**Kick-off: 192 mm servo motor**

Builders of machine tools and packaging lines buy our drives through dealers and ask for a large permanent-magnet servo motor to go with them. We expect 3,000 a year.

Ratings: 70 N m lasting, 231 N m peak, 4,600 rpm. The drive supplies a DC bus of up to 750 V, 41.6 A lasting and 187 A peak. Cooling is by still air at up to 40 °C, with no blower. Torque must be smooth at low speed. Rotor inertia: at most 0.016 kg m².

Interfaces are fixed:
- flange 192 mm square, IEC FF215: spigot 180 mm, four 14 mm holes on a 215 mm circle
- shaft end 38 k6 x 80 mm, key 10 x 8 x 70, centre thread M12
- power plug M58 x 2, feedback plug M23 x 1
- feedback: absolute over many turns, with sine and cosine tracks

Belts and pinions load the middle of the shaft end with 3,120 N radially, and with 620 N along the shaft either way. The bearings should last 12,000 hours at 3,000 rpm under that load.

The motor may reach 560 mm behind the flange face. A guard stands 300 mm above the motor's underside, and the power cable must leave beneath it. Mass: at most 60 kg. It will be lifted by hoist.

Coolant is sprayed nearby: IP65. Insulation: class F.

Motors can stand on a dealer's shelf for months, so the shaft and both connectors need protection. A dealer's workshop must be able to change the feedback device without opening the winding space.

We wind, machine, grind, cut sheet, paint and assemble in house. Outside we have the usual foundries, forges, extruders, press shops, powder-metal firms, plastics and rubber moulders, platers, and dealers in standard parts.

**Design reasoning**

### Torque from a 192 mm square

The gap between rotor and stator has to carry the torque as shear. With a stator bore of 96.4 mm and a stack of 270 mm, 70 N m needs 70 / (2π × 0.0482² × 0.27) = 18 kPa, and 231 N m needs 59 kPa. Both are reasonable for strong magnets without a blower. A 200 mm stack would need 24 kPa lasting, with less surface to shed the heat.

The stator is 160 mm across. The frame's corners must drop away behind the flange, so that the machine's bolts can be reached. That puts the housing's inner corners 88.3 mm from the axis and leaves 8.3 mm of wall. A 170 mm stator would leave 3.3 mm, and under 1 mm at end bores 5 mm wider, through which it has to pass.

### Getting the heat out without a blower

Each phase has 36 turns of four 1.6 mm wires, about 26 m of 8.0 mm² copper, or 0.08 Ω hot. The loss at standstill is 3 × 41.6² × 0.08 = 415 W.

A plain square housing 419 mm long has 0.32 m² of side. Grooves between the fins raise that to about 0.49 m², so a 100 K rise needs about 8.5 W/m²K. That is plausible for still air plus radiation, but it must be tested. The winding runs hotter than the housing, and at speed iron loss is added; both have to be worked out.

The housing is extruded 6063, sawn, bored and tapped. A casting could have the same fins, but 1° of draft over 419 mm costs 7.3 mm a side. The stator is bonded in with heat-conducting epoxy at 130 °C. On cooling, the aluminium shrinks onto it by 160 × 11.5e-6 × 110 = 0.2 mm. Peak torque shears the bond with only 0.02 MPa. The price is that a burnt winding takes its housing with it.

### Winding for 750 V and class F

At the rating's 70 / 41.6 = 1.68 N m/A, the line voltage that the motor generates at 4,600 rpm would peak at about 660 V, under the 750 V bus. The winding drawn predicts more: at 0.9 T in the gap, 7.2 mWb a pole make √3 × 0.94 × 36 × 1,927 × 0.0072 = 810 V cold. Coils of five turns, with each phase in two parallel paths, would bring this to about 675 V and still give 70 N m within 41.6 A; the winding must be redrawn so before release. The first wound stator must confirm the voltage.

The 36 slots hold a two-layer winding. Slot liners, separators, wedges and phase papers are aramid-faced PET film. A year's motors take 1.6 million laminations, which justifies a progressive die.

### A light rotor that runs smoothly

Eight poles and 36 slots cog 72 times a turn, once every 5°. Six rings of magnets, each turned 5/6° from the last, spread over that period. Three keyways in one sintered sleeve, used from either face, set all six positions. Twelve sleeves make a rotor, 36,000 a year, which suits powder pressing.

Magnets buried in a laminated rotor would need no band, but they need more stations in the die, and iron bridges short some of their flux. Here the magnets are glued to the surface. At top speed each pulls outward with 0.044 × 0.04475 × 482² = 457 N. This puts about 45 MPa into a 0.3 mm glass band that is wound on at 150 MPa.

Holes under the poles lighten the sleeves. Inertia is about 0.0068 for the sleeves, 0.0042 for the magnets and 0.003 for the rest: 0.014 kg m².

### Shaft and bearings under a belt

The load acts 70.5 mm ahead of the front bearing's middle, and the bearings are 395 mm apart. The front one carries 3,120 × 465.5 / 395 = 3,680 N, or 3,760 N with its share of the rotor. A 6309 (53 kN) lasts (53 / 3.76)³ × 10⁶ / (60 × 3,000), about 15,500 hours. A 6308 at 41 kN would last about 7,200.

The rear 6307 takes the thrust plus the preload of the front wave spring, 1,240 N at worst, and at 0.56 × 630 + 1.6 × 1,240 = 2,340 N (33.5 kN) lasts about 16,000 hours.

The rear bearing is the fixed one. With an 80 K rise the aluminium grows 0.73 mm between the bearings and the steel 0.36 mm. Fixing the front would push that difference into the encoder; fixing the rear sends it to the shaft end, where a coupling must accept nearly 0.4 mm. The wave spring gives 620 N at 6 mm and changes by about 55 N over 0.4 mm.

The shaft is C45, turned and ground. Peak torque on the 33 mm left beneath the keyway gives 33 MPa. The belt's bending adds 31 MPa; with a notch factor of 2, 2 × √(31² + 3 × 33²) = 130 MPa, under C45's fatigue limit of about 200. The key presses on its hub with 231 / 0.019 / (3 × 60) = 68 MPa.

### End shields and coolant

Both shields are gravity die-cast A356, because their hubs are thick and carry bearing seats. They centre in the housing's 165 mm end bores and seal there with O-rings. Four M8 screws hold each; the front heads are sunk below the flange face.

The lip seal runs on a 42 mm track, to be hardened, at 10 m/s, with its spring side outward against coolant. An O-ring round the floating bearing keeps its outer ring from creeping.

### A feedback device that a dealer can change

A bought optical encoder sits behind the rear shield under its own die-cast cover. A taper and a central screw join it to the shaft, and a spring plate stops its body from turning. Four cover screws, one plug, four small screws and the central screw release it, but the 1:10 taper locks itself and has to be pulled off. The rear shield and rotor stay in place. Its offset must be stored again afterwards.

### Two plugs under one guard

The guard leaves 108 mm above the housing. An upright power connector loses, since the bend of its thick cable takes roughly that alone. The barrel therefore faces the rear, in a die-cast box 70 mm high. The box parts on a 38° slope that passes under the barrel, which leaves the barrel whole in the hood.

An upright signal connector would end 16 mm below the level of the power barrel, just behind it where the power plug goes, with no room for its own plug. Leaning it 30° puts the two plugs' axes 68 mm apart.

The phase leads, 10 mm², are brazed to the winding before it is set in resin. They lie in loops, so that the wired insert can be drawn out 45 mm and the box needs no splice. Earth has its own lug on bare housing metal.

### Order of assembly

1. Bond the wound stator into the warm housing and lead its wires up through the window.
2. Fit the connector base, earth lug and hood, then the wired insert and its shell.
3. Build and balance the rotor, and press it into the rear bearing and shield.
4. Guide it in from the rear. The front bearing is 100 mm across and cannot pass the 96.4 mm bore, so it is drawn on afterwards.
5. Add the front shield, seal, encoder and cover, then eyebolts, key and caps.

### Check against the brief

- **70 and 231 N m, 4,600 rpm, the drive's current and voltage:** open; the predicted 810 V must come down first. Then to be tested, with the temperature rise in 40 °C air.
- **Smooth torque:** skew covers one cogging period; to be tested.
- **Inertia:** met, 0.014 of 0.016 kg m².
- **Flange, shaft end, plugs and feedback signals:** met, except that the shaft's tolerance starts at 0, not at k6's +0.002 mm, and must be corrected. The bought insert's pin pattern must be confirmed with its supplier.
- **Bearing life:** met by calculation, about 15,500 hours for the worse of the two, each taken alone. Grease life at working heat is to be tested.
- **Length and height:** met, 501 of 560 mm behind the flange face and 265 of 300 mm high over the power cap.
- **Power cable under the guard:** met; it leaves to the rear, 232.5 mm up.
- **Mass:** met, 53.5 of 60 kg.
- **Hoist:** met with two M8 eyebolts, each rated about 100 kg at 45°. Their rings can stand 6 mm outside the frame and may have to come out after mounting.
- **IP65:** to be tested. The two screws that hold the power connector's shell pass behind its O-ring, so thread lock has to seal them.
- **Class F:** materials chosen for it; to be tested.
- **Shelf protection:** met for both connectors, with push-on caps. The shaft's cap leaves 4 mm bare at the shoulder, which needs rust-preventing oil.
- **Encoder change:** to be tested. The winding space stays closed, but drawing the encoder off its self-locking taper must be tried. A puller thread isn't in the model yet; its supplier must be asked.
- **3,000 a year:** met by the processes chosen; tooling is not costed.

design.py (build123d, millimetres) builds the pieces and their assembly, and ends with product, the parts list, where each made piece names the folder of its shop programs. Its other words: bodies: what moves as one, the first standing still; joins: how the copies of a body hold; joints: a tree, each at 0 in the pose drawn; loose: taken away before the rest moves; flexible: thin and springy; cables: drawn only; order: each copy with the way it comes from, and how far; show: about six seconds of the product at work; in_place: wound, tied or threaded where it sits; yearly: how many are made in a year; spec: the ratings, loads, sizes and flows of such a product; drives: what moves each axis; tolerances: datums, sizes and fits that matter, by piece. Part 1 of 3:

FILE: design.py
"""Synchronous servo motor: 192 mm flange, 70 N m, eight poles, cooled by natural convection.

Round pieces are built about their own Z, which points to the drive end; their Y points up.
Stations (names that end in _Z) are measured along the shaft from the flange face.
The pieces of the power connector's box have X along the motor and Z up, with their origin on the housing's top.
"""

from math import copysign, cos, hypot, radians, sin, tan

from build123d import *


# Frame
FRAME = 192
HALF = FRAME / 2
BODY_LENGTH = 501
FLANGE_T = 17.5
FLANGE_CORNER, FLANGE_CORNER_R = 19, 5
SPIGOT_D, SPIGOT_H = 180, 4  # IEC 60072 flange FF215
BOLT_CIRCLE, BOLT_HOLE = 215, 14
CAST_STOCK, CAST_DRAFT = 1.5, 2  # on the gravity die castings
DIE_STOCK, DIE_DRAFT = 0.6, 1  # on the pressure die castings
LEAD_IN = 1  # at bores, spigots and seats
PILOT_PLAY = 0.1  # off the shields' spigots and the encoder cover's pilot

# Finned housing
HOUSING_L = 419
HOUSING_REAR_Z = -FLANGE_T - HOUSING_L
BAND = 35.5  # half the width of the smooth band
SHOULDER_X, SHOULDER_Y, SHOULDER_R = 65, 58, 3
TOP_GROOVES = [(BAND, 41, 8, 0.1), (46.2, 52, 16, 1.1), (55.8, 60.8, 12, 0.8)]  # from, to, depth, lean of each flank
FLANK_GROOVES = [(15, 20.5, 8, 0.1), (24.5, 30, 11, 0.7), (33.5, 38.5, 6, 0.4)]
FIN_EDGE, FIN_TIP_R, FIN_ROOT_R, RIB_R = 64.6, 1.7, 1.2, 0.6
EXTRUDED_BORE, END_BORE = 156, 165
FRONT_BORE_DEPTH, REAR_BORE_DEPTH = 52.5, 80
END_RAMP, SEAT_RAMP = 0.9, 4  # lead the O-rings and the stator in
FRONT_SCREW = (84, 50)
REAR_SCREW = (78, 50)
REAR_PIN, REAR_PIN_AT, REAR_PIN_DEPTH = (4, 30), (89.5, 50), 15
EYEBOLTS = [(84, -76.5, 62), (-84, -323, 47)]  # across, station, turn of the ring
EYE_SHANK = 13
BOX_Z = -368  # origin of the power connector's box
WINDOW_X, WINDOW_D = -6, 38  # way of the leads into the box
BASE_SCREW = (22, 20)  # along and across in the box
EARTH_SCREW = (WINDOW_X, 24.5)
EARTH_PAD_W, EARTH_PAD_DEPTH = 12, 0.3  # milled bright and masked from the paint

# Tapped holes: thread, tap drill, depth of thread, depth of drill
SHIELD_TAP = (8, 6.8, 19, 23)
EYE_TAP = (8, 6.8, 15.5, 19)
M5_TAP = (5, 4.2, 9.5, 12)
EARTH_TAP = (5, 4.2, 12, 14)
HOOD_TAP = (4, 3.3, 9.5, 12)
SMALL_TAP = (2.5, 2.05, 7, 8.5)
SIGNAL_TAP = (2.5, 2.05, 4.3, 5.1)  # blind, since it lies outside the O-ring
SHAFT_TAP = (12, 10.2, 28, 34)  # DIN 332 centre
ENCODER_TAP = (5, 4.2, 23, 26)
CLEARANCE = {2.5: 2.9, 5: 5.5, 8: 9}
DRILL_POINT = 140

# Stator
STACK_Z, STACK_L, SHEET = -80, 270, 0.5
SHEETS = round(STACK_L / SHEET)
STATOR_D, STATOR_BORE = 160, 96.4
STATOR_PLAY = 0.06  # filled with epoxy and cured at 130 C: as it cools the housing shrinks on by 0.2, and presses the bond at any working heat
STATOR_NOTCH = (3, 1.5)  # clocks the sheets on the stacking mandrel: width, depth
SLOTS, TOOTH, SLOT_MOUTH = 36, 4.4, 2.5
SLOT_PITCH = 360 / SLOTS
TIP_R, WEDGE_R, SLOT_END_R = 49.4, 50, 66.5  # tooth tip, seat of the wedge, centre of the slot's round end
LINER_T, LINER_CUFF, RESIN = 0.25, 3, 0.03
WEDGE_T, SLOT_LAP, FILM_BEND = 0.35, 4, 0.4  # wedge and separator are folded caps, whose legs lap the liner
COIL_SPAN, LAYER_R = 4, 61  # slots from side to side, parting of the two layers
COIL_STRAIGHT, COIL_KNEE, COIL_LEG, COIL_END = 6, 11, 24, 30  # beyond the stack
COIL_END_R = (52.5, 71)  # inside, outside
TAPE_T, TAPED_COILS = 0.25, range(0, SLOTS, 3)  # every third coil lies alone between two pairs of the other phases
COIL_REAR_Z = STACK_Z - STACK_L - COIL_END
SENSOR_ANGLE, STAR_ANGLE = 70, 45

# Rotor
SHAFT_D, SHAFT_L = 38, 80  # IEC 60072 shaft end, k6
KEY = (10, 8, 70, 5)  # DIN 6885 A: width, height, length, depth in the shaft
CORE_KEY = (8, 7, 250, 4)
KEY_FIT = 0.03  # middle of the tight seat P9
SEAL_TRACK_D, SEAL_TRACK_Z = 42, -11
COLLAR_D, CORE_SEAT_D, REAR_NECK_D, TAIL_D = 56, 48, 45, 20
TAIL_Z, REAR_SEAT_END_Z = -451, -441
BEARING_FIT, BALANCE_FIT = 0.012, 0.06  # interference
CORE_PLAY, MAGNET_GLUE = 0.08, 0.05  # the sleeves slide on and are bonded; glue line under the magnets
CORE_SHAFT_D = CORE_SEAT_D - CORE_PLAY
BALANCE_BORE = CORE_SHAFT_D - BALANCE_FIT
RELIEF = (0.3, 3, 1)  # DIN 509 E: depth, width, radius
TAPER_D, TAPER_L, TAPER_DEPTH, TAPER_DRILL = 9.25, 10, 12, 7.8  # encoder seat 1:10
CENTRE_SINK, TAIL_SINK = 16, 10.5  # 60 degree centres
POLES, RINGS, MAGNET_ARC, SKEW = 8, 6, 37.5, 5 / 6  # each ring is turned by SKEW against the last
RING_L, SLEEVE_L = STACK_L / RINGS, STACK_L / RINGS / 2  # two sleeves carry each ring of magnets
CORE_D, ROTOR_D, BAND_T = 85, 94, 0.3
CORE_HOLE_D, CORE_HOLE_CIRCLE = 12, 67
CORE_RIB_H, CORE_RIB_PLAY = 1, 0.1  # a rib between each two poles places the magnets
CORE_KEYWAYS = [turn + (k + 0.5) * SKEW for k, turn in enumerate((270, 135, 225))]
BALANCE_T = 6

# Bearings: bore, outside, width, ball. Circlips: groove, thickness, width, lug
FRONT_BEARING, FRONT_BEARING_Z = (45, 100, 25, 17), -43  # 6309, floats
REAR_BEARING, REAR_BEARING_Z = (35, 80, 21, 13.5), -436  # 6307, fixed
FRONT_CLIP, REAR_CLIP, CLIP_PLAY = (42.5, 1.75, 4.7, 6.7), (33, 1.5, 3.9, 5.6), 0.1
CLAMP_D, CLAMP_T, CLAMP_SCREW_CIRCLE, CLAMP_NIP = 110, 4, 94, 0.25  # the fixed bearing stands this far proud of its hub, under a clamp ring
SPRING_ROOM, SPRING_PRELOAD = 6, 0.3
SEAL, SEAL_Z = (SEAL_TRACK_D, 62, 7), -2  # DIN 3760; seal and boss lie clear of a hub on the shaft's shoulder

# Shields
SHIELD_SPIGOT_L, SHIELD_SPIGOT_BORE = 11, 150
SHIELD_RING, COVER_RING, SIGNAL_RING, CREEP_RING = (160, 3), (98, 2), (20, 1.5), (99, 2.5)  # O-rings, all fitted greased: bore, cord
RIBS, RIB_T = 8, 5
FRONT_HUB_D, FRONT_HUB_Z, FRONT_WEB_Z, FRONT_DISH_Z = 114, -44, -12, -4
SEAL_SHOULDER_D = 52
FRONT_HEAD = (14, 8.5)  # counterbore of the front shield's screws
REAR_T, REAR_D, REAR_EARS, REAR_LUG_R = 10, 176, (128, 148), 7.5
REAR_HUB_D, REAR_THROAT_D = 103, 70
REAR_HUB_H = REAR_BEARING_Z + REAR_BEARING[2] - CLAMP_NIP - HOUSING_REAR_Z
PILOT_D, PILOT_BORE, PILOT_L = 102, 88, 8  # carries the encoder cover
COVER_SCREW_CIRCLE = 124

# Encoder and its cover
COVER_Z = HOUSING_REAR_Z - REAR_T
COVER_L = BODY_LENGTH + COVER_Z
COVER_CONE = (52.5, 45.5, 44.5)  # radius at each end, length
COVER_WALL, COVER_LUG_T, COVER_BOSS_D = 3, 4.5, 68
COVER_BORE_L = PILOT_L + 0.5
COVER_NOTCH = (10, 1.5)  # two in the rim, to lever the cover off its O-ring: diameter, depth
COVER_NOTCH_LAND = 0.8  # they end this far outside the O-ring's lead-in
COVER_NOTCH_R = (PILOT_D + LEAD_IN + COVER_NOTCH[0]) / 2 + COVER_NOTCH_LAND
SIGNAL_TURN, SIGNAL_DEPTH = 30, 29  # the signal connector leans from upright, this far behind the shield
PAD_R, PAD_W, PAD_T = 54, 29, 7
SIGNAL_FLANGE, SIGNAL_HOLES, SIGNAL_BORE, SIGNAL_L = 26, 19.8, 18, 37  # M23 x 1 receptacle
SIGNAL_FLANGE_T, SIGNAL_TAIL, SIGNAL_GROOVE = 2.5, 4, 1.2
SIGNAL_CAP_D = 30
ENCODER_Z = COVER_Z - PILOT_L
ENCODER_D, ENCODER_L = 56, 37
PLATE_T, PLATE_BEND, PLATE_H, PLATE_BORE, PLATE_CORNER = 0.5, 2, 8.5, 58, 16  # the spring plate's frame stands this far behind its feet
LEAF_R, LEAF_W, FOOT_END = 33, 28, 3.5  # its four leaves: inner face, width; end of a foot beyond its screws
ENCODER_SCREW, PLATE_SCREW = (10.5, 22), (39, 10.5)
ENCODER_SCREW_Z = -481
SOCKET_ANGLE, SOCKET_R = 40, 33
PLUG, PLUG_GRIP = (6, 10, 12), 0.04

# Power connector
BOX_FRONT, BOX_REAR, BOX_HALF, BOX_TOP = 35, -43, 36, 70
BOX_CORNER, BOX_CORNER_R, RIM_X = 6, 2, 28
BASE_LEAN = 0.7  # each outer wall is this much further in at the foot
JOINT_SLOPE, JOINT_Z = 38, 6.5  # hood and base part on a slope
BOX_WALL, HOOD_WALL, HOOD_BACK, FLOOR_TOP = 3.5, 3, 8.5, 4.2
GASKET_T, GASKET_GAP, GASKET_PLAY = 1.5, 1.2, 0.4  # free, squeezed to its stops, and its room to spread
LAND_INSET = 5  # inside its gasket the base lies on the housing, metal on metal
STOP_PAD = (8.4, 5.4, 2)  # the hood lies on four of these: length, width, corner
TONGUE_W, TONGUE_Z = 46, (5.6, 14)
HOOD_FRONT_HALF, HOOD_BACK_X = 27, BOX_REAR + 0.5
HOOD_SCREWS, HOOD_SCREW_Y = (-19, 7), 32.3
HOOD_SEAT, HOOD_SEAT_D = 8.8, 8.3
HOOD_SCREW_L = 20
HOOD_BOSS_R, HOOD_SPOT_D, HOOD_HOLE_D = 5.6, 5, 4.8
PRY_SLOT = (10, 2, 1)
BARREL_R, BARREL_END = 29.5, -64.5
BARREL_Z = BOX_TOP - BARREL_R
BARREL_BORE, BARREL_THROAT, BARREL_LEAD = 52, 46, 0.6
SHELL_THREAD, SHELL_L = (58, 2), 18.5  # M58 x 2 power connector, size 3
SHELL_COLLAR_D, SHELL_COLLAR_T = 60, 1.8
SHELL_RELIEF = (55, 4)  # run-out of the thread, and groove of the O-ring under the plug's nut: diameter, width
SHELL_SPIGOT_L, SHELL_BORE, SHELL_PLAY = 12, 46, 0.08
SHELL_NOTCH = (5, 2)  # keys the insert: width, depth
SHELL_RING, SHELL_RING_Z, PLUG_RING = (49, 1.5), -3, (55, 2)  # O-rings: bore, cord
SHELL_SCREW, SHELL_SCREW_Z, SHELL_SCREW_ANGLES = (4, 3.3, 5), -8, (195, 345)  # cone points hold, clock and earth the shell: thread, tap drill, length
INSERT_L, INSERT_WALL, INSERT_PLAY = 11, 2.5, 0.2
MAT_T, MAT_GRIP = 3, 0.3  # the insert's sealing mat is pressed in by this much at its rim, and by half round each pin
BARREL_DEPTH = SHELL_SPIGOT_L + 2 * INSERT_WALL + MAT_T + 0.1
POWER_STEP, SIGNAL_STEP = 8.5, 18
POWER_PINS = [(POWER_STEP, -POWER_STEP), (POWER_STEP, POWER_STEP), (-POWER_STEP, -POWER_STEP)]  # U, V, W: across, up
EARTH_PIN = (-POWER_STEP, POWER_STEP)
SIGNAL_PINS = [(-SIGNAL_STEP, 0), (SIGNAL_STEP, 0), (0, -SIGNAL_STEP), (0, SIGNAL_STEP)]  # two for the sensor, two kept for a brake
POWER_CONTACT = (10, 19, 11, 7.5, 12, 4.5)  # pin and its free length, collar, crimp barrel with its length and bore
EARTH_CONTACT = (POWER_CONTACT[0], POWER_CONTACT[1] + 2, *POWER_CONTACT[2:])  # longer: it makes first and breaks last
SIGNAL_CONTACT = (1.6, 8, 2.8, 2.2, 6, 1.2)
CONTACT_COLLAR_L, TUBE_WALL, TUBE_L = 3, 1.1, 15  # each crimp lies in a tube of its own
POWER_SHROUD, SIGNAL_SHROUD = 2, 12  # on the insert's face: over 6.3 of creepage to earth, and over 12.6 to the signal pins
EARTH_SPRING = (4, 0.3, 7, 0.2)  # from the earth pin to the shell: width, strip, length, preload
LEAD_SLACK = 45  # the wired insert can be drawn out of the barrel this far
LEAD_D, LEAD_BEND, LEAD_LANE = 5.5, 17.5, 7.5  # leads of 10 mm2: outside, radius of their bends, and how far apart they lie
PHASE_LOOP = [(12, 56), (32, 26), (2, 3)]  # corners of their service loop: along and up in the box
EARTH_LOOP = [(22, 90), (17, 32), (WINDOW_X, 24)]
LUG_T, LUG_REACH, LUG_H, WASHER_T = 1, 10, 11, 0.5

# Shipping caps and rating plate
CAP_WALL, SHAFT_CAP_L = 1.3, 76
CAP_PLAY, CAP_RIB_L = 0.2, 10
SHAFT_CAP_GRIP, POWER_CAP_GRIP = 0.25, 0.4  # three ribs in each cap spring its wall out by this much
POWER_CAP_L, POWER_CAP_RIM = 17, (61.8, 63, 64.2)
RATING_PLATE, RATING_PLATE_Z = (90, 26, 0.5), -200


def outline(points, plane=Plane.XY):
    """A polygon; a third number rounds that corner."""
    with BuildSketch(plane) as shape:
        Polygon(*[p[:2] for p in points], align=None)
        for radius in {p[2] for p in points if len(p) > 2}:
            corners = [Vector(p[:2]) for p in points if p[2:] == (radius,)]
            fillet([v for v in shape.vertices() if any((Vector(v) - c).length < 1e-4 for c in corners)], radius)
    return shape.sketch


def half_section(points):
    """Half the section of a round piece, as (radius, z)."""
    return outline(points, Plane.XZ)


def four(x, y):
    return [(x, y), (-x, y), (-x, -y), (x, -y)]


def polar(radius, angle):
    return radius * cos(radians(angle)), radius * sin(radians(angle))


def lean(depth, angle):
    return depth * tan(radians(angle))


def tapped_hole(thread, drill, thread_depth, drill_depth):
    """What drill and tap take away, down from z = 0."""
    point = drill / 2 / tan(radians(DRILL_POINT / 2))
    with BuildPart(mode=Mode.PRIVATE) as hole:
        revolve(half_section([(0, 0), (thread / 2, 0), (thread / 2, -thread_depth), (drill / 2, -thread_depth), (drill / 2, -drill_depth), (0, -drill_depth - point)]), Axis.Z)
    return hole.part


def drilled_hole(d, depth):
    """A blind hole with the drill's point, down from z = 0."""
    with BuildPart(mode=Mode.PRIVATE) as hole:
        revolve(half_section([(0, 0), (d / 2, 0), (d / 2, -depth), (0, -depth - d / 2 / tan(radians(DRILL_POINT / 2)))]), Axis.Z)
    return hole.part


def ring_groove(seat_d, cord, middle):
    """Groove that squeezes an O-ring by a fifth: radius of its floor, and its two flanks."""
    half_width = round(0.7 * cord, 1)
    return seat_d / 2 - round(0.78 * cord, 1), middle - half_width, middle + half_width


# ---------------------------------------------------------------- housing and shields


def housing_outline():
    """Corners of the extruded section, with their radii."""
    quarter, last = [], RIB_R
    for k, (start, end, depth, flank) in enumerate(TOP_GROOVES):
        root, tip = (FIN_ROOT_R, FIN_TIP_R) if k else (RIB_R, RIB_R)
        quarter += [(start, HALF, last), (start + flank, HALF - depth, root), (end - flank, HALF - depth, root), (end, HALF, tip)]
        last = tip
    quarter += [(FIN_EDGE, HALF, FIN_TIP_R), (SHOULDER_X, SHOULDER_Y, SHOULDER_R), (HALF, SHOULDER_Y, RIB_R)]
    for start, end, depth, flank in reversed(FLANK_GROOVES):
        quarter += [(HALF, end, RIB_R), (HALF - depth, end - flank, FIN_ROOT_R), (HALF - depth, start + flank, FIN_ROOT_R), (HALF, start, RIB_R)]
    half = quarter + [(x, -y, r) for x, y, r in reversed(quarter)]
    return half + [(-x, y, r) for x, y, r in reversed(half)]


def make_housing():
    """Origin: the middle of the front face."""
    shoulder = STACK_Z + FLANGE_T
    top = Plane(origin=(0, HALF, BOX_Z + FLANGE_T), x_dir=(0, 0, 1), z_dir=(0, 1, 0))
    end, seat, raw = END_BORE / 2, STATOR_D / 2, EXTRUDED_BORE / 2
    with BuildPart() as housing:
        extrude(outline(housing_outline()), amount=HOUSING_L, dir=(0, 0, -1))
        revolve(half_section([
            (0, 0), (end + END_RAMP, 0), (end, -2 * LEAD_IN), (end, -FRONT_BORE_DEPTH, 0.8), (raw, -FRONT_BORE_DEPTH),
            (raw, shoulder), (seat, shoulder), (seat, REAR_BORE_DEPTH + SEAT_RAMP - HOUSING_L), (end, REAR_BORE_DEPTH - HOUSING_L),
            (end, 2 * LEAD_IN - HOUSING_L), (end + END_RAMP, -HOUSING_L), (0, -HOUSING_L)]), Axis.Z, mode=Mode.SUBTRACT)
        shield_hole = tapped_hole(*SHIELD_TAP)
        with Locations(*four(*FRONT_SCREW)):
            add(shield_hole, mode=Mode.SUBTRACT)
        with Locations(*[Location((x, y, -HOUSING_L), (180, 0, 0)) for x, y in four(*REAR_SCREW)]):
            add(shield_hole, mode=Mode.SUBTRACT)
        with Locations(*[Location((x, SHOULDER_Y, z + FLANGE_T), (-90, 0, 0)) for x, z, _ in EYEBOLTS]):
            add(tapped_hole(*EYE_TAP), mode=Mode.SUBTRACT)
        with Locations(Location((*REAR_PIN_AT, -HOUSING_L), (180, 0, 0))):
            add(drilled_hole(REAR_PIN[0], REAR_PIN_DEPTH), mode=Mode.SUBTRACT)
        with Locations(top):
            with Locations(*four(*BASE_SCREW)):
                add(tapped_hole(*M5_TAP), mode=Mode.SUBTRACT)
            with Locations(EARTH_SCREW):
                add(tapped_hole(*EARTH_TAP), mode=Mode.SUBTRACT)
            with Locations((WINDOW_X, 0)):
                CounterSinkHole(WINDOW_D / 2, WINDOW_D / 2 + LEAD_IN / 2, depth=HALF / 3, counter_sink_angle=90)
        with BuildSketch(top):
            SlotCenterPoint((WINDOW_X, WINDOW_D / 2), EARTH_SCREW, EARTH_PAD_W)
        extrude(amount=-EARTH_PAD_DEPTH, mode=Mode.SUBTRACT)
    return housing.part


def shield_rib(inner, outer, floor, inner_top, outer_top):
    """A drafted rib along X between a hub and a rim."""
    with BuildPart(mode=Mode.PRIVATE) as rib:
        for x, top in ((inner, inner_top), (outer, outer_top)):
            root = RIB_T / 2 + lean(abs(top - floor), CAST_DRAFT)
            add(outline([(-root, floor), (root, floor), (RIB_T / 2, top, 2), (-RIB_T / 2, top, 2)], Plane.YZ.offset(x)))
        loft(ruled=True)
    return rib.part


def front_shield_casting():
    s, d = CAST_STOCK, CAST_DRAFT
    rim, rim_in, hub, seat = END_BORE / 2 + s, SHIELD_SPIGOT_BORE / 2, FRONT_HUB_D / 2, FRONT_BEARING[1] / 2 - s
    rim_end, hub_end, back = -FLANGE_T - SHIELD_SPIGOT_L - s, FRONT_HUB_Z - s, -FLANGE_T - s
    eye, spigot = SEAL_SHOULDER_D / 2 - s, SPIGOT_D / 2 + s
    with BuildPart() as casting:
        with BuildSketch(Plane.XY.offset(s)) as plate:
            Rectangle(FRAME, FRAME)
            chamfer(plate.vertices(), FLANGE_CORNER)
            fillet(plate.vertices(), FLANGE_CORNER_R)
        extrude(amount=back - s, taper=DIE_DRAFT)
        Hole(rim - 2)
        revolve(half_section([
            (eye, FRONT_WEB_Z - s, 1), (eye - lean(SEAL_Z + s - FRONT_WEB_Z, 2 * d), SEAL_Z + s), (SEAL[1] / 2 + 7, SEAL_Z + s), (SEAL[1] / 2 + 10, FRONT_DISH_Z, 3),
            (spigot - 11.5, FRONT_DISH_Z, 3), (spigot - 9, SPIGOT_H + s), (spigot, SPIGOT_H + s), (spigot + lean(SPIGOT_H, 5), s),
            (spigot, back), (rim + lean(SHIELD_SPIGOT_L, d), back), (rim, rim_end), (rim_in, rim_end),
            (rim_in - lean(FRONT_WEB_Z - rim_end, d), FRONT_WEB_Z, 3), (hub + lean(FRONT_WEB_Z - hub_end, d), FRONT_WEB_Z, 3),
            (hub, hub_end), (seat, hub_end), (seat - lean(FRONT_WEB_Z - hub_end, d), FRONT_WEB_Z - s, 2)]), Axis.Z)
        with PolarLocations(0, RIBS):
            add(shield_rib(hub - 2, rim_in + 2, FRONT_WEB_Z + 1, FRONT_HUB_Z + 6, rim_end + 5))
    return casting.part


FRONT_GROOVE = ring_groove(END_BORE, SHIELD_RING[1], -FLANGE_T - SHIELD_SPIGOT_L / 2)
REAR_GROOVE = ring_groove(END_BORE, SHIELD_RING[1], SHIELD_SPIGOT_L / 2)
COVER_GROOVE = ring_groove(PILOT_D, COVER_RING[1], -REAR_T - PILOT_L / 2)
CREEP_Z = FRONT_BEARING_Z + FRONT_BEARING[2] / 2
CREEP_GROOVE = (FRONT_BEARING[1] / 2 + 2, CREEP_Z - 1.7, CREEP_Z + 1.7)
SPRING_Z = FRONT_BEARING_Z + FRONT_BEARING[2] + SPRING_ROOM


def make_front_shield():
    """Origin: the middle of the flange face."""
    c, far = LEAD_IN, FRAME
    pilot, end, seat = (END_BORE - PILOT_PLAY) / 2, -FLANGE_T - SHIELD_SPIGOT_L, FRONT_BEARING[1] / 2
    floor, low, high = FRONT_GROOVE
    creep, behind, ahead = CREEP_GROOVE
    hub = FRONT_HUB_D / 2
    with BuildPart() as shield:
        add(front_shield_casting())
        # flange face and centring spigot
        revolve(half_section([(far, 0), (SPIGOT_D / 2, 0), (SPIGOT_D / 2, SPIGOT_H - c), (SPIGOT_D / 2 - c, SPIGOT_H), (hub, SPIGOT_H), (hub, 10), (far, 10)]), Axis.Z, mode=Mode.SUBTRACT)
        # back face and spigot with its O-ring groove
        revolve(half_section([
            (far, -FLANGE_T), (pilot, -FLANGE_T), (pilot, high), (floor, high), (floor, low), (pilot, low), (pilot, end + c), (pilot - c, end),
            (SHIELD_SPIGOT_BORE / 2 - 1, end), (SHIELD_SPIGOT_BORE / 2 - 1, end - 2), (far, end - 2)]), Axis.Z, mode=Mode.SUBTRACT)
        # seats of the shaft seal, the wave spring and the bearing
        revolve(half_section([
            (0, 10), (hub, 10), (hub, SEAL_Z), (SEAL[1] / 2 + c / 2, SEAL_Z), (SEAL[1] / 2, SEAL_Z - c), (SEAL[1] / 2, SEAL_Z - SEAL[2]), (SEAL_SHOULDER_D / 2, SEAL_Z - SEAL[2]),
            (SEAL_SHOULDER_D / 2, SPRING_Z), (seat, SPRING_Z), (seat, ahead), (creep, ahead), (creep, behind), (seat, behind), (seat, FRONT_HUB_Z + c), (seat + c, FRONT_HUB_Z),
            (hub + 2, FRONT_HUB_Z), (hub + 2, FRONT_HUB_Z - 5), (0, FRONT_HUB_Z - 5)]), Axis.Z, mode=Mode.SUBTRACT)
        with PolarLocations(BOLT_CIRCLE / 2, 4, 45):
            CounterSinkHole(BOLT_HOLE / 2, BOLT_HOLE / 2 + c / 2, counter_sink_angle=90)
        with Locations(*four(*FRONT_SCREW)):
            CounterBoreHole(CLEARANCE[8] / 2, FRONT_HEAD[0] / 2, FRONT_HEAD[1])
    return shield.part


COVER_SCREWS = [polar(COVER_SCREW_CIRCLE / 2, SIGNAL_TURN + 45 + 90 * k) for k in range(4)]
PLATE_SCREWS = four(*PLATE_SCREW)
CLAMP_SCREWS = [polar(CLAMP_SCREW_CIRCLE / 2, SIGNAL_TURN + 90 * k) for k in range(4)]


def rear_shield_casting():
    s, d = CAST_STOCK, CAST_DRAFT
    rim, rim_in, hub, seat = END_BORE / 2 + s, SHIELD_SPIGOT_BORE / 2, REAR_HUB_D / 2, REAR_BEARING[1] / 2 - s
    rim_end, hub_end, back, pilot_end = SHIELD_SPIGOT_L + s, REAR_HUB_H + s, -REAR_T - s, -REAR_T - PILOT_L - s
    throat, pilot, web = REAR_THROAT_D / 2 - s, PILOT_D / 2 + s, -2
    with BuildPart() as casting:
        with BuildSketch(Plane.XY.offset(s)) as plate:
            Circle(REAR_D / 2)
            RectangleRounded(*REAR_EARS, 6)
            for x, y in four(*REAR_SCREW)[:2]:
                SlotCenterPoint((0, 0), (x, y), 2 * REAR_LUG_R)
            fillet([v for v in plate.vertices() if hypot(v.X, v.Y) < REAR_D / 2 + 0.1], 3)
        extrude(amount=back - s, taper=DIE_DRAFT)
        Hole(rim - 3)
        revolve(half_section([
            (throat - lean(REAR_T, d), 2), (throat, -REAR_T), (PILOT_BORE / 2 - 1, -REAR_T, 2), (PILOT_BORE / 2, pilot_end), (pilot, pilot_end),
            (pilot + lean(PILOT_L, d), back), (rim + lean(SHIELD_SPIGOT_L, d), back), (rim + lean(SHIELD_SPIGOT_L, d), s), (rim, rim_end), (rim_in, rim_end),
            (rim_in - lean(rim_end - web, d), web, 3), (hub + lean(hub_end - web, d), web, 3), (hub, hub_end), (seat, hub_end),
            (seat - lean(hub_end, d), 2, 1.5)]).rotate(Axis.Z, SIGNAL_TURN), Axis.Z)
        with PolarLocations(0, RIBS, SIGNAL_TURN):
            add(shield_rib(hub - 2, rim_in + 2, web - 1, REAR_HUB_H - 4, rim_end - 5))
        with BuildSketch(Plane.XY.offset(web - 1)):  # bosses under the cover's screws
            with Locations(*COVER_SCREWS):
                Circle(7)
        extrude(amount=10, taper=5)
        with BuildSketch(Plane.XY.offset(1 - REAR_T)):  # bosses for the spring plate
            with PolarLocations(PLATE_SCREW[0] + 2.5, 2):
                RectangleRounded(13, LEAF_W + 2, 3)
        extrude(amount=pilot_end + REAR_T - 1, taper=3)
    return casting.part


def make_rear_shield():
    """Origin: the middle of the face that lies on the housing."""
    c, far = LEAD_IN, FRAME
    pilot, seat, small = (END_BORE - PILOT_PLAY) / 2, REAR_BEARING[1] / 2, (PILOT_D - PILOT_PLAY) / 2
    bearing = REAR_BEARING_Z - HOUSING_REAR_Z
    end = -REAR_T - PILOT_L
    with BuildPart() as shield:
        add(rear_shield_casting())
        # face and spigot toward the housing
        floor, low, high = REAR_GROOVE
        revolve(half_section([
            (far, 0), (pilot, 0), (pilot, low), (floor, low), (floor, high), (pilot, high), (pilot, SHIELD_SPIGOT_L - c), (pilot - c, SHIELD_SPIGOT_L),
            (SHIELD_SPIGOT_BORE / 2 - 1, SHIELD_SPIGOT_L), (SHIELD_SPIGOT_BORE / 2 - 1, SHIELD_SPIGOT_L + 2), (far, SHIELD_SPIGOT_L + 2)]), Axis.Z, mode=Mode.SUBTRACT)
        # back face and pilot of the encoder cover
        floor, low, high = COVER_GROOVE
        revolve(half_section([
            (far, -REAR_T), (small, -REAR_T), (small, high), (floor, high), (floor, low), (small, low), (small, end + c), (small - c, end),
            (0, end), (0, end - 5), (far, end - 5)]), Axis.Z, mode=Mode.SUBTRACT)
        # bearing seat
        revolve(half_section([
            (0, end), (REAR_THROAT_D / 2, end), (REAR_THROAT_D / 2, bearing), (seat, bearing),
            (seat, REAR_HUB_H - c), (seat + c, REAR_HUB_H), (REAR_HUB_D / 2 + 2, REAR_HUB_H), (REAR_HUB_D / 2 + 2, REAR_HUB_H + 5), (0, REAR_HUB_H + 5)]), Axis.Z, mode=Mode.SUBTRACT)
        with Locations(*four(*REAR_SCREW)):
            Hole(CLEARANCE[8] / 2)
        with Locations(*[Location((x, y, -REAR_T), (180, 0, 0)) for x, y in COVER_SCREWS]):
            add(tapped_hole(*M5_TAP), mode=Mode.SUBTRACT)
        with Locations(*[Location((x, y, end), (180, 0, 0)) for x, y in PLATE_SCREWS]):
            add(tapped_hole(*SMALL_TAP), mode=Mode.SUBTRACT)
        with Locations(*[(x, y, REAR_HUB_H) for x, y in CLAMP_SCREWS]):
            add(tapped_hole(*M5_TAP), mode=Mode.SUBTRACT)
    return shield.part


def make_bearing_clamp():
    """Its screws dish it over the fixed bearing's outer ring, which then neither creeps nor shifts."""
    with BuildPart() as clamp:
        with BuildSketch():
            Circle(CLAMP_D / 2)
            Circle(REAR_THROAT_D / 2, mode=Mode.SUBTRACT)
            with Locations(*CLAMP_SCREWS):
                Circle(CLEARANCE[5] / 2, mode=Mode.SUBTRACT)
        extrude(amount=CLAMP_T)
    return clamp.part


def make_spring_pin():
    d, length = REAR_PIN
    r, wall = d / 2 + 0.02, d / 5
    with BuildPart() as pin:
        revolve(half_section([(r - wall, 0), (r - 0.3, 0), (r, 0.7), (r, length - 0.7), (r - 0.3, length), (r - wall, length)]), Axis.Z, 345)
    return pin.part


def encoder_cover_casting():
    s, w = DIE_STOCK, COVER_WALL
    wide, narrow, length = COVER_CONE
    collar, boss, mouth = PILOT_D / 2 + w + 0.5, COVER_BOSS_D / 2, PILOT_D / 2 - s
    with BuildPart() as casting:
        revolve(half_section([
            (0, s), (collar + 0.3, s), (collar, -COVER_BORE_L - 1, 2), (wide - 0.5, -COVER_BORE_L - w - 1, 2), (narrow, -length, 2.5),
            (boss + 0.5, -length, 1.5), (boss, -COVER_L, 3), (0, -COVER_L)]), Axis.Z)
        with BuildSketch(Plane.XY.offset(s)):  # lugs
            with PolarLocations(COVER_SCREW_CIRCLE / 2 - 4, 4, 45):
                SlotOverall(20, 12)
        extrude(amount=-COVER_LUG_T - s, taper=2 * DIE_DRAFT)
        with BuildSketch(Plane.XY.offset(s)):  # pad of the signal connector
            with Locations((0, PAD_R + s + lean(length, DIE_DRAFT))):
                RectangleRounded(PAD_W + 2 * lean(length, DIE_DRAFT), 30, 2, align=(Align.CENTER, Align.MAX))
        extrude(amount=-length - s, taper=DIE_DRAFT)
        revolve(half_section([
            (0, s), (mouth, s), (mouth - 0.4, -COVER_BORE_L + s), (wide - w, -COVER_BORE_L - 1), (narrow - w + 0.5, w - length, 1.5),
            (boss - w + 0.5, w - length, 3), (boss - w, w - COVER_L, 1.5), (0, w - COVER_L)]), Axis.Z, mode=Mode.SUBTRACT)
        with BuildSketch():
            with Locations((0, PAD_R - PAD_T + lean(length, DIE_DRAFT))):
                RectangleRounded(PAD_W - 2 * w + 2 * lean(length, DIE_DRAFT), 26, 2, align=(Align.CENTER, Align.MAX))
        extrude(amount=w - length, taper=DIE_DRAFT, mode=Mode.SUBTRACT)
    return casting.part


def make_encoder_cover():
    """Origin: the middle of the face that lies on the rear shield. The pad looks along +Y."""
    bore = PILOT_D / 2
    pad = Plane(origin=(0, PAD_R, -SIGNAL_DEPTH), x_dir=(1, 0, 0), z_dir=(0, 1, 0))
    with BuildPart() as cover:
        add(encoder_cover_casting())
        revolve(half_section([(0, 2), (HALF, 2), (HALF, 0), (bore + LEAD_IN / 2, 0), (bore, -LEAD_IN), (bore, -COVER_BORE_L), (0, -COVER_BORE_L)]), Axis.Z, mode=Mode.SUBTRACT)
        with BuildSketch(pad):
            Rectangle(PAD_W + 6, 2 * (SIGNAL_DEPTH + 2))
        extrude(amount=5, mode=Mode.SUBTRACT)
        with BuildSketch(pad):
            Circle(SIGNAL_BORE / 2)
        extrude(amount=-PAD_T - 1.5, mode=Mode.SUBTRACT)
        with Locations(*[pad.location * Pos(x, y) for x, y in four(SIGNAL_HOLES / 2, SIGNAL_HOLES / 2)]):
            add(tapped_hole(*SIGNAL_TAP), mode=Mode.SUBTRACT)
        with PolarLocations(COVER_SCREW_CIRCLE / 2, 4, 45):
            Hole(CLEARANCE[5] / 2)
        with BuildSketch():
            with PolarLocations(COVER_NOTCH_R, 2):
                Circle(COVER_NOTCH[0] / 2)
        extrude(amount=-COVER_NOTCH[1], mode=Mode.SUBTRACT)
    return cover.part


def make_rating_plate():
    length, width, thickness = RATING_PLATE
    with BuildPart() as plate:
        with BuildSketch():
            RectangleRounded(length, width, 3)
        extrude(amount=thickness)
    return plate.part


# ---------------------------------------------------------------- stator


def slot_flank(x, inset=0):
    """Half the width of a slot at x, between teeth with parallel sides."""
    half = radians(SLOT_PITCH / 2)
    return x * tan(half) - (TOOTH / 2 + inset) / cos(half)


def slot_end(inset=0):
    """Where the flank runs into the slot's round end, and that end's radius."""
    half = radians(SLOT_PITCH / 2)
    radius = SLOT_END_R * sin(half) - TOOTH / 2 - inset
    return SLOT_END_R - radius * sin(half), radius * cos(half), radius


def slot_room(start, inset=0, plane=Plane.XY):
    """The slot from start outward."""
    x, y, radius = slot_end(inset)
    with BuildSketch(plane) as room:
        with BuildLine():
            Polyline((x, y), (start, slot_flank(start, inset)), (start, -slot_flank(start, inset)), (x, -y))
            ThreePointArc((x, -y), (SLOT_END_R + radius, 0), (x, y))
        make_face()
    return room.sketch


def slot_neck():
    """Corners of the slot's mouth, between the tooth tips."""
    side = [(STATOR_BORE / 2 - 1, SLOT_MOUTH / 2), (TIP_R, SLOT_MOUTH / 2), (WEDGE_R, slot_flank(WEDGE_R))]
    return [(x, -y) for x, y in side] + side[::-1]


def make_stator_lamination():
    with BuildPart() as lamination:
        with BuildSketch():
            Circle((STATOR_D - STATOR_PLAY) / 2)
            Circle(STATOR_BORE / 2, mode=Mode.SUBTRACT)
            with PolarLocations(0, SLOTS):
                add(slot_room(WEDGE_R), mode=Mode.SUBTRACT)
                add(outline(slot_neck()), mode=Mode.SUBTRACT)
            with Locations((0, -STATOR_D / 2)):
                Rectangle(STATOR_NOTCH[0], 2 * STATOR_NOTCH[1], mode=Mode.SUBTRACT)
        extrude(amount=SHEET)
    return lamination.part


LINER_START = WEDGE_R + RESIN
SLOT_INSET = LINER_T + 2 * RESIN
SEPARATOR_L = STACK_L + 2 * (COIL_STRAIGHT - RESIN)
PAPER_R = LAYER_R - RESIN - LINER_T
PAPER_Z = (LINER_CUFF + RESIN, COIL_LEG - TAPE_T - 2 * RESIN)


def make_slot_liner():
    """Built in the slot on +X, from z = 0 along the stack."""
    with BuildPart() as liner:
        with BuildSketch():
            add(slot_room(LINER_START, RESIN))
            add(slot_room(WEDGE_R, RESIN + LINER_T), mode=Mode.SUBTRACT)
        extrude(amount=STACK_L + 2 * LINER_CUFF)
    return liner.part


def slot_cap(start, grow=0):
    """A folded strip across the slot at start, whose legs run outward along the liner; grown, the room that it takes."""
    back, inside, tip = start - grow, start + WEDGE_T + grow, start + SLOT_LAP + grow
    outer, inner = SLOT_INSET - grow, SLOT_INSET + WEDGE_T + grow
    side = [(inside, slot_flank(inside, inner), FILM_BEND - grow), (tip, slot_flank(tip, inner)), (tip, slot_flank(tip, outer)),
            (back, slot_flank(back, outer), *([] if grow else [FILM_BEND + WEDGE_T]))]
    return outline(side + [(x, -y, *corner) for x, y, *corner in reversed(side)])


def make_slot_wedge():
    with BuildPart() as wedge:
        extrude(slot_cap(LINER_START), amount=STACK_L + 2 * LINER_CUFF, dir=(0, 0, 1))
    return wedge.part


def make_layer_separator():
    """Longer than the liner, so that the phase papers lap it."""
    with BuildPart() as separator:
        extrude(slot_cap(LAYER_R), amount=SEPARATOR_L, dir=(0, 0, 1))
    return separator.part


def make_phase_paper():
    """A ring of film between the inner and the outer legs of a winding head, where the phases cross. Origin: the end of the stack."""
    start, end = PAPER_Z
    with BuildPart() as paper:
        with BuildSketch(Plane.XY.offset(start)):
            Circle(PAPER_R + LINER_T)
            Circle(PAPER_R, mode=Mode.SUBTRACT)
        extrude(amount=end - start)
    return paper.part


COIL_SWING = COIL_SPAN * SLOT_PITCH / 2


def coil_level(z, angle):
    return Plane.XY.offset(z).rotated((0, 0, angle))


def coil_side(way, z, grow=0):
    """Section of the inner (-1) or the outer (1) side of a coil in its slot."""
    plane, inset = coil_level(z, way * COIL_SWING), SLOT_INSET - grow
    if way > 0:
        return slot_room(LAYER_R + WEDGE_T + RESIN - grow, inset, plane)
    a, b = LINER_START + WEDGE_T + RESIN - grow, LAYER_R - RESIN + grow
    return outline([(b, slot_flank(b, inset)), (a, slot_flank(a, inset)), (a, -slot_flank(a, inset)), (b, -slot_flank(b, inset))], plane)


def coil_head(grow=0):
    """Two legs that swing together into a knuckle, parted by the room of the phase paper. Origin: the end of the stack."""
    inner, outer = COIL_END_R[0] - grow, COIL_END_R[1] + grow
    fan, room = 0.44 * SLOT_PITCH, TAPE_T + 2 * RESIN - grow

    def spread(a, b, z, angle):
        near, far = lean(a, fan) + 1.7 * grow, lean(b, fan) + 1.7 * grow
        return outline([(b, far), (a, near), (a, -near), (b, -far)], coil_level(z, angle))

    with BuildPart(mode=Mode.PRIVATE) as head:
        for way, radii, parting, mode in ((-1, (inner, LAYER_R + 1), PAPER_R - room, Mode.INTERSECT), (1, (LAYER_R - 1, outer), LAYER_R + room + 0.1, Mode.SUBTRACT)):
            with BuildPart():
                loft([coil_side(way, COIL_STRAIGHT, grow), spread(*radii, COIL_KNEE, 0.8 * way * COIL_SWING), spread(*radii, COIL_LEG - grow, 0)], ruled=True)
                Cylinder(parting, 2 * COIL_END, rotation=(0, 0, 180), mode=mode)
        extrude(spread(inner, outer, COIL_LEG - grow, 0), amount=COIL_END - COIL_LEG + 2 * grow, dir=(0, 0, 1))
        fillet(head.faces().sort_by(Axis.Z)[-1].edges().filter_by(Axis.Y), 3 + grow)
    return head.part


def paper_room():
    """Where the phase paper laps the separators."""
    with BuildPart(mode=Mode.PRIVATE) as room:
        with BuildSketch():
            Circle(LAYER_R + WEDGE_T)
            Circle(PAPER_R - RESIN, mode=Mode.SUBTRACT)
        extrude(amount=COIL_STRAIGHT - LINER_CUFF)
    return room.part


def make_coil():
    """One lap coil: an inner side and an outer side four slots apart, joined by a head at each end. Origin: the middle of the stack."""
    stack = STACK_L / 2
    with BuildPart() as coil:
        for way, cap, length in ((-1, LINER_START, LINER_CUFF + RESIN), (1, LAYER_R, COIL_STRAIGHT)):
            extrude(coil_side(way, 0), amount=stack + COIL_STRAIGHT, dir=(0, 0, 1))
            extrude(slot_cap(cap, RESIN).rotate(Axis.Z, way * COIL_SWING), amount=stack + length, dir=(0, 0, 1), mode=Mode.SUBTRACT)
        with Locations((0, 0, stack)):
            with Locations((0, 0, LINER_CUFF)):
                add(paper_room(), mode=Mode.SUBTRACT)
            add(coil_head())
        mirror(about=Plane.XY)
    return coil.part


def make_front_head_tape():
    """Half-lapped round the head of a single coil, it parts that from the neighbouring phases. Origin: the end of the stack."""
    with BuildPart() as tape:
        add(coil_head(RESIN + TAPE_T))
        add(coil_head(RESIN), mode=Mode.SUBTRACT)
    return tape.part


def make_rear_head_tape():
    with BuildPart() as tape:
        add(mirror(make_front_head_tape(), Plane.XY, mode=Mode.PRIVATE))
    return tape.part


def make_temperature_sensor():
    with BuildPart() as sensor:
        with BuildSketch(Plane.YZ):
            SlotOverall(5, 2.5)
        extrude(amount=7, both=True)
    return sensor.part


def make_star_point():
    """Sleeved crimp that takes the ends of the three phases."""
    with BuildPart() as sleeve:
        with BuildSketch(Plane.XZ):
            SlotOverall(17, 6)
        extrude(amount=8, both=True)
    return sleeve.part


# ---------------------------------------------------------------- rotor

CORE_FRONT_Z, CORE_REAR_Z = STACK_Z + BALANCE_T, STACK_Z - STACK_L - BALANCE_T
FRONT_CLIP_Z = FRONT_BEARING_Z + FRONT_BEARING[2]
REAR_SHOULDER_Z = REAR_BEARING_Z + REAR_BEARING[2]


def relief(radius, shoulder, way):
    """Undercut between a ground seat and its shoulder; way points from the shoulder along the seat."""
    depth, width, corner = RELIEF
    return [(radius, shoulder + way * width), (radius - depth, shoulder + way * (width - depth / tan(radians(15)))), (radius - depth, shoulder, corner)]


def drive_end_profile():
    """From the drive end to the collar."""
    c, end, track, seat = LEAD_IN, SHAFT_D / 2, SEAL_TRACK_D / 2, (FRONT_BEARING[0] + BEARING_FIT) / 2
    return [(end - c, SHAFT_L), (end, SHAFT_L - c), *relief(end, 0, 1), (track - c / 2, 0), (track, -1.5 * c), (track, SEAL_TRACK_Z, 0.8),
            (seat - c / 2, SEAL_TRACK_Z), (seat, SEAL_TRACK_Z - c), *relief(seat, FRONT_BEARING_Z, 1), (COLLAR_D / 2 - c / 2, FRONT_BEARING_Z), (COLLAR_D / 2, FRONT_BEARING_Z - c / 2)]


def tail_profile():
    """From the encoder end to the collar."""
    c, tail, seat, neck, core = LEAD_IN, TAIL_D / 2, (REAR_BEARING[0] + BEARING_FIT) / 2, REAR_NECK_D / 2, CORE_SHAFT_D / 2
    return [(tail - c / 2, TAIL_Z), (tail, TAIL_Z + c / 2), (tail, REAR_SEAT_END_Z, 0.8), (seat - c / 2, REAR_SEAT_END_Z), (seat, REAR_SEAT_END_Z + c),
            *relief(seat, REAR_SHOULDER_Z, -1), (neck - c / 2, REAR_SHOULDER_Z), (neck, REAR_SHOULDER_Z + c / 2), (neck, CORE_REAR_Z - 6), (core, CORE_REAR_Z - 1),
            *relief(core, CORE_FRONT_Z, -1), (COLLAR_D / 2 - c / 2, CORE_FRONT_Z), (COLLAR_D / 2, CORE_FRONT_Z + c / 2)]


def shaft_grooves():
    """Circlip grooves: diameter, rear flank, width."""
    return [(FRONT_CLIP[0], FRONT_CLIP_Z, FRONT_CLIP[1] + CLIP_PLAY), (REAR_CLIP[0], REAR_BEARING_Z - REAR_CLIP[1] - CLIP_PLAY, REAR_CLIP[1] + CLIP_PLAY)]


def keyways():
    """Both lie on -Y: sizes as for the key, station of the middle, diameter of the seat."""
    return [((KEY[0] - KEY_FIT, *KEY[1:]), SHAFT_L / 2, SHAFT_D), (CORE_KEY, STACK_Z - STACK_L / 2, CORE_SEAT_D)]


def make_shaft():
    """Origin: the shoulder of the shaft end, which lies in the flange face."""
    socket = TAIL_Z + TAPER_DEPTH
    with BuildPart() as shaft:
        revolve(half_section([(0, SHAFT_L), *drive_end_profile(), *tail_profile()[::-1], (0, TAIL_Z)]), Axis.Z)
        for d, z, width in shaft_grooves():
            revolve(half_section([(d / 2, z), (d / 2 + 3, z), (d / 2 + 3, z + width), (d / 2, z + width)]), Axis.Z, mode=Mode.SUBTRACT)
        for (width, _, length, depth), z, d in keyways():
            with BuildSketch(Plane.XZ.offset(d / 2 - depth)):
                with Locations((0, z)):
                    SlotOverall(length, width, rotation=90)
            extrude(amount=depth + 1, mode=Mode.SUBTRACT)
        with Locations((0, 0, SHAFT_L)):
            add(tapped_hole(*SHAFT_TAP), mode=Mode.SUBTRACT)
            CounterSinkHole(SHAFT_TAP[1] / 2, CENTRE_SINK / 2, depth=10, counter_sink_angle=60)
        with Locations(Location((0, 0, TAIL_Z), (180, 0, 0))):
            add(tapped_hole(*ENCODER_TAP), mode=Mode.SUBTRACT)
            CounterSinkHole(TAPER_DRILL / 2, TAIL_SINK / 2, depth=TAPER_DEPTH, counter_sink_angle=60)
        revolve(half_section([(0, TAIL_Z), (TAPER_D / 2, TAIL_Z), (TAPER_D / 2 - TAPER_DEPTH / 20, socket), (0, socket)]), Axis.Z, mode=Mode.SUBTRACT)
    return shaft.part


def rotor_sleeve_outline():
    """The magnets' seats between their ribs; a nick in one rib tells the keyways apart."""
    seat = CORE_D / 2 - MAGNET_GLUE
    rib = 2 * (lean(seat, (360 / POLES - MAGNET_ARC) / 2) - CORE_RIB_PLAY)
    with BuildSketch() as rim:
        Circle(seat)
        with PolarLocations(seat, POLES):
            RectangleRounded(2 * CORE_RIB_H, rib, 0.4)
        with Locations(polar(seat + CORE_RIB_H, 0)):
            Circle(CORE_RIB_H, mode=Mode.SUBTRACT)
    return rim.sketch


def rotor_sleeve_holes():
    """Bore and keyways, and the holes under the poles that lighten the sleeve."""
    width, height, _, depth = CORE_KEY
    with BuildSketch() as holes:
        Circle(CORE_SEAT_D / 2)
        with Locations(*[Rot(0, 0, turn) * Pos(0, depth - height - 0.3 - CORE_SEAT_D / 2) for turn in CORE_KEYWAYS]):
            RectangleRounded(width + 0.1, height, 0.6, align=(Align.CENTER, Align.MIN))
        with PolarLocations(CORE_HOLE_CIRCLE / 2, POLES, 180 / POLES):
            Circle(CORE_HOLE_D / 2)
    return holes.sketch


def make_rotor_sleeve():
    with BuildPart() as sleeve:
        with BuildSketch():
            add(rotor_sleeve_outline())
            add(rotor_sleeve_holes(), mode=Mode.SUBTRACT)
        extrude(amount=SLEEVE_L)
    return sleeve.part


def make_magnet():
    """An arc on +X, from z = 0."""
    with BuildPart() as magnet:
        side = Plane.XZ.rotated((0, 0, -MAGNET_ARC / 2))
        a, b = CORE_D / 2, ROTOR_D / 2
        revolve(outline([(a, 0.05), (b, 0.05), (b, RING_L - 0.05), (a, RING_L - 0.05)], side), Axis.Z, MAGNET_ARC)
    return magnet.part


def make_rotor_band():
    """Wound on under tension and cured there: 150 MPa, of which the magnets take back 45 at top speed."""
    with BuildPart() as band:
        with BuildSketch():
            Circle(ROTOR_D / 2 + RESIN + BAND_T)
            Circle(ROTOR_D / 2 + RESIN, mode=Mode.SUBTRACT)
        extrude(amount=STACK_L + BALANCE_T)
    return band.part

def make_balance_ring():
    with BuildPart() as ring:
        with BuildSketch():
            Circle(ROTOR_D / 2)
            Circle(BALANCE_BORE / 2, mode=Mode.SUBTRACT)
        extrude(amount=BALANCE_T)
        chamfer(ring.edges().filter_by(GeomType.CIRCLE), LEAD_IN / 2)
    return ring.part


def parallel_key(width, height, length, _):
    """DIN 6885 A: it lies along Z and stands toward -Y."""
    with BuildPart() as key:
        with BuildSketch(Plane.XZ):
            SlotOverall(length, width, rotation=90)
        extrude(amount=height)
        chamfer(key.edges().group_by(Axis.Y)[0] + key.edges().group_by(Axis.Y)[-1], 0.4)
    return key.part


def make_key():
    return parallel_key(*KEY)


def make_core_key():
    return parallel_key(*CORE_KEY)


# ---------------------------------------------------------------- bearings, clips and seals


def bearing_inner(bore, outside, width, ball):
    """The inner ring, with the balls."""
    pitch = (bore + outside) / 4
    with BuildPart() as ring:
        revolve(half_section([(bore / 2, 0, 1.5), (pitch - 0.3 * ball, 0), (pitch - 0.3 * ball, width), (bore / 2, width, 1.5)]), Axis.Z)
        with Locations((0, 0, width / 2)):
            with PolarLocations(pitch, 8, 22.5):
                Sphere(ball / 2, rotation=(0, 90, 0))
    return ring.part


def bearing_outer(bore, outside, width, ball):
    """The outer ring, with its raceway and both shields."""
    pitch = (bore + outside) / 4
    lip, land = pitch - 0.3 * ball + 0.05, pitch + 0.36 * ball
    with BuildPart() as ring:
        revolve(half_section([
            (land, 0), (outside / 2, 0, 1.5), (outside / 2, width, 1.5), (land, width), (land, width - 0.6), (lip, width - 0.6), (lip, width - 2),
            (land, width - 2), (land, 2), (lip, 2), (lip, 0.6), (land, 0.6)]), Axis.Z)
        with Locations((0, 0, width / 2)):
            Torus(pitch, ball / 2 + 0.1, mode=Mode.SUBTRACT)
    return ring.part


def make_front_bearing_inner():
    return bearing_inner(*FRONT_BEARING)


def make_front_bearing_outer():
    return bearing_outer(*FRONT_BEARING)


def make_rear_bearing_inner():
    return bearing_inner(*REAR_BEARING)


def make_rear_bearing_outer():
    return bearing_outer(*REAR_BEARING)


def circlip(groove, thickness, width, lug):
    """DIN 471, as it sits in its groove."""
    r, eye = groove / 2, 0.42 * lug
    with BuildPart() as clip:
        with BuildSketch():
            Circle(r + lug)
            with Locations((r, 0)):
                Rectangle(4 * lug, 3.2 * lug, mode=Mode.INTERSECT)
            with Locations((-width / 4, 0)):
                Circle(r + 0.75 * width)
            Circle(r, mode=Mode.SUBTRACT)
            with Locations((r, 0)):
                Rectangle(4 * lug, lug, mode=Mode.SUBTRACT)
            with Locations(*[polar(r + 0.55 * lug, side * 60 * lug / r) for side in (1, -1)]):
                Circle(eye / 2, mode=Mode.SUBTRACT)
        extrude(amount=thickness)
    return clip.part


def make_front_circlip():
    return circlip(*FRONT_CLIP)


def make_rear_circlip():
    return circlip(*REAR_CLIP)


def make_wave_spring():
    """Four waves, which push the floating bearing toward the fixed one."""
    strip, waves, outer = 1, 4, FRONT_BEARING[1] / 2 - 0.6
    rise = (SPRING_ROOM + SPRING_PRELOAD - strip) / 2

    def rim(radius):
        return Edge.make_spline([(*polar(radius, 6 * k), rise * (1 - cos(radians(6 * k * waves)))) for k in range(60)], periodic=True)

    with BuildPart() as spring:
        add(Solid.extrude(Face.make_surface_from_curves(rim(outer - 7), rim(outer)), (0, 0, strip)))
    return spring.part


def make_shaft_seal():
    """Its spring side faces the drive end, where oil and water come from; the lip is drawn into its track. Origin: the middle of its back."""
    track, outside, width = SEAL[0] / 2, SEAL[1] / 2, SEAL[2]
    with BuildPart() as seal:
        revolve(half_section([
            (track + 0.6, 0), (outside - 0.5, 0), (outside, -0.5), (outside, 0.8 - width), (outside - 0.5, -width), (outside - 2, -width), (outside - 2, -2),
            (track + 2.5, -2), (track + 2.5, 0.8 - width), (track + 1, 0.8 - width), (track - 0.3, 2.2 - width), (track + 1, -2)]), Axis.Z)
    return seal.part


def o_ring(bore, cord):
    with BuildPart() as ring:
        Torus((bore + cord) / 2, cord / 2)
    return ring.part


def make_shield_o_ring():
    return o_ring(*SHIELD_RING)


def make_cover_o_ring():
    return o_ring(*COVER_RING)


def make_signal_o_ring():
    return o_ring(*SIGNAL_RING)


def make_shell_o_ring():
    return o_ring(*SHELL_RING)


def make_plug_o_ring():
    return o_ring(*PLUG_RING)


def make_bearing_o_ring():
    """Keeps the floating outer ring from creeping round in its bore."""
    return o_ring(*CREEP_RING)


# ---------------------------------------------------------------- encoder

ENCODER_SCREWS = four(*ENCODER_SCREW)
SOCKET_Z = COVER_Z - SIGNAL_DEPTH


def make_encoder_body():
    """Origin: the middle of the face that lies on the spring plate."""
    with BuildPart() as body:
        revolve(half_section([(7.05, 0), (ENCODER_D / 2, 0, 1), (ENCODER_D / 2, -ENCODER_L, 2), (7.05, -ENCODER_L)]), Axis.Z)
        with Locations(*ENCODER_SCREWS):
            add(tapped_hole(*SMALL_TAP), mode=Mode.SUBTRACT)
        with Locations(Location((*polar(SOCKET_R, SOCKET_ANGLE), SOCKET_Z - ENCODER_Z + PLATE_T), (0, 0, SOCKET_ANGLE))):
            with Locations((-1.5, 0, 0)):
                Box(PLUG[0] + 6, PLUG[1], PLUG[2] + 3, align=(Align.CENTER, Align.MIN, Align.CENTER))
            Box(PLUG[0], 6, PLUG[2], align=(Align.CENTER, Align.MIN, Align.CENTER), mode=Mode.SUBTRACT)
    return body.part


def make_encoder_shaft():
    """Origin: the wide end of its taper."""
    seat, end = ENCODER_SCREW_Z - TAIL_Z, ENCODER_Z - ENCODER_L - TAIL_Z
    with BuildPart() as shaft:
        revolve(half_section([
            (2.65, TAPER_L), (TAPER_D / 2 - TAPER_L / 20, TAPER_L), (TAPER_D / 2, 0), (TAPER_D / 2, -2), (7, -2), (7, end), (4.6, end), (4.6, seat), (2.65, seat)]), Axis.Z)
    return shaft.part


def make_encoder_plug():
    """Origin: the mouth of its socket, which it enters along +Y."""
    with BuildPart() as plug:
        with Locations((0, 1, 0)):
            Box(PLUG[0] + PLUG_GRIP, *PLUG[1:])
        with Locations((PLUG[0] / 2, -2, 0)):
            Box(2, 4, 4)
    return plug.part


PLATE_HALF = LEAF_R - PLATE_BEND


def spring_plate_frame():
    with BuildSketch() as frame:
        RectangleRounded(2 * PLATE_HALF, 2 * PLATE_HALF, PLATE_CORNER)
        Circle(PLATE_BORE / 2, mode=Mode.SUBTRACT)
    return frame.sketch


def spring_leaf(foot_end):
    """On +X: it rises from the frame, and its foot turns outward or inward."""
    t, small, large = PLATE_T, PLATE_BEND, PLATE_BEND + PLATE_T
    near, far = ((0, large), (-t, small)) if foot_end > LEAF_R else ((-t, small), (0, large))
    section = [(PLATE_HALF - 1, t - PLATE_H), (LEAF_R, t - PLATE_H, small), (LEAF_R, *near), (foot_end, near[0]), (foot_end, far[0]), (LEAF_R + t, *far), (LEAF_R + t, -PLATE_H, large), (PLATE_HALF - 1, -PLATE_H)]
    with BuildPart(mode=Mode.PRIVATE) as leaf:
        extrude(outline(section, Plane.XZ), amount=LEAF_W / 2, both=True)
    return leaf.part


def make_spring_plate():
    """A frame round the encoder on four leaves: two to the shield yield along X, two to the encoder along Y.

    It gives with 0.2 to 0.3 kN/mm across the shaft and 20 N/mm along it, and holds 1300 N m/rad round it. Origin: the face of its feet.
    """
    with BuildPart() as plate:
        with BuildSketch(Plane.XY.offset(-PLATE_H)):
            add(spring_plate_frame())
        extrude(amount=PLATE_T)
        with PolarLocations(0, 2):
            add(spring_leaf(PLATE_SCREW[0] + FOOT_END))
        with PolarLocations(0, 2, 90):
            add(spring_leaf(ENCODER_SCREW[1] - FOOT_END))
        with Locations(*ENCODER_SCREWS, *PLATE_SCREWS):
            Hole(CLEARANCE[2.5] / 2, depth=2 * PLATE_T)
    return plate.part


def make_signal_connector():
    """M23 x 1 receptacle with twelve pins. Origin: the underside of its flange."""
    tail = SIGNAL_BORE / 2 - 0.1
    with BuildPart() as receptacle:
        with BuildSketch():
            RectangleRounded(SIGNAL_FLANGE, SIGNAL_FLANGE, 3)
            with Locations(*four(SIGNAL_HOLES / 2, SIGNAL_HOLES / 2)):
                Circle(CLEARANCE[2.5] / 2, mode=Mode.SUBTRACT)
        extrude(amount=SIGNAL_FLANGE_T)
        revolve(half_section([(9.6, 0), (11.8, 0), (11.8, SIGNAL_GROOVE), (9.6, SIGNAL_GROOVE)]), Axis.Z, mode=Mode.SUBTRACT)
        revolve(half_section([
            (0, -SIGNAL_TAIL), (tail, -SIGNAL_TAIL), (tail, SIGNAL_FLANGE_T), (10.5, SIGNAL_FLANGE_T), (10.5, SIGNAL_L - 12), (11.5, SIGNAL_L - 11), (11.5, SIGNAL_L - 0.5), (11, SIGNAL_L),
            (9.3, SIGNAL_L), (9.3, SIGNAL_L - 14), (0, SIGNAL_L - 14)]), Axis.Z)
        with BuildSketch(Plane.XY.offset(SIGNAL_L - 14)):
            for radius, count in ((6, 9), (2.2, 3)):
                with PolarLocations(radius, count):
                    Circle(0.5)
        extrude(amount=8)
    return receptacle.part


def make_signal_cap():
    """Origin: the middle of its floor, which lies on the receptacle's mouth."""
    r = SIGNAL_CAP_D / 2
    with BuildPart() as cap:
        revolve(half_section([(0, 0), (11.5, 0), (11.5, -20), (r - 2, -20), (r - 1.5, 0.5), (r, 0.5), (r, 2, 0.5), (0, 2)]), Axis.Z)
    return cap.part


# ---------------------------------------------------------------- power connector

SLOPE = tan(radians(JOINT_SLOPE))
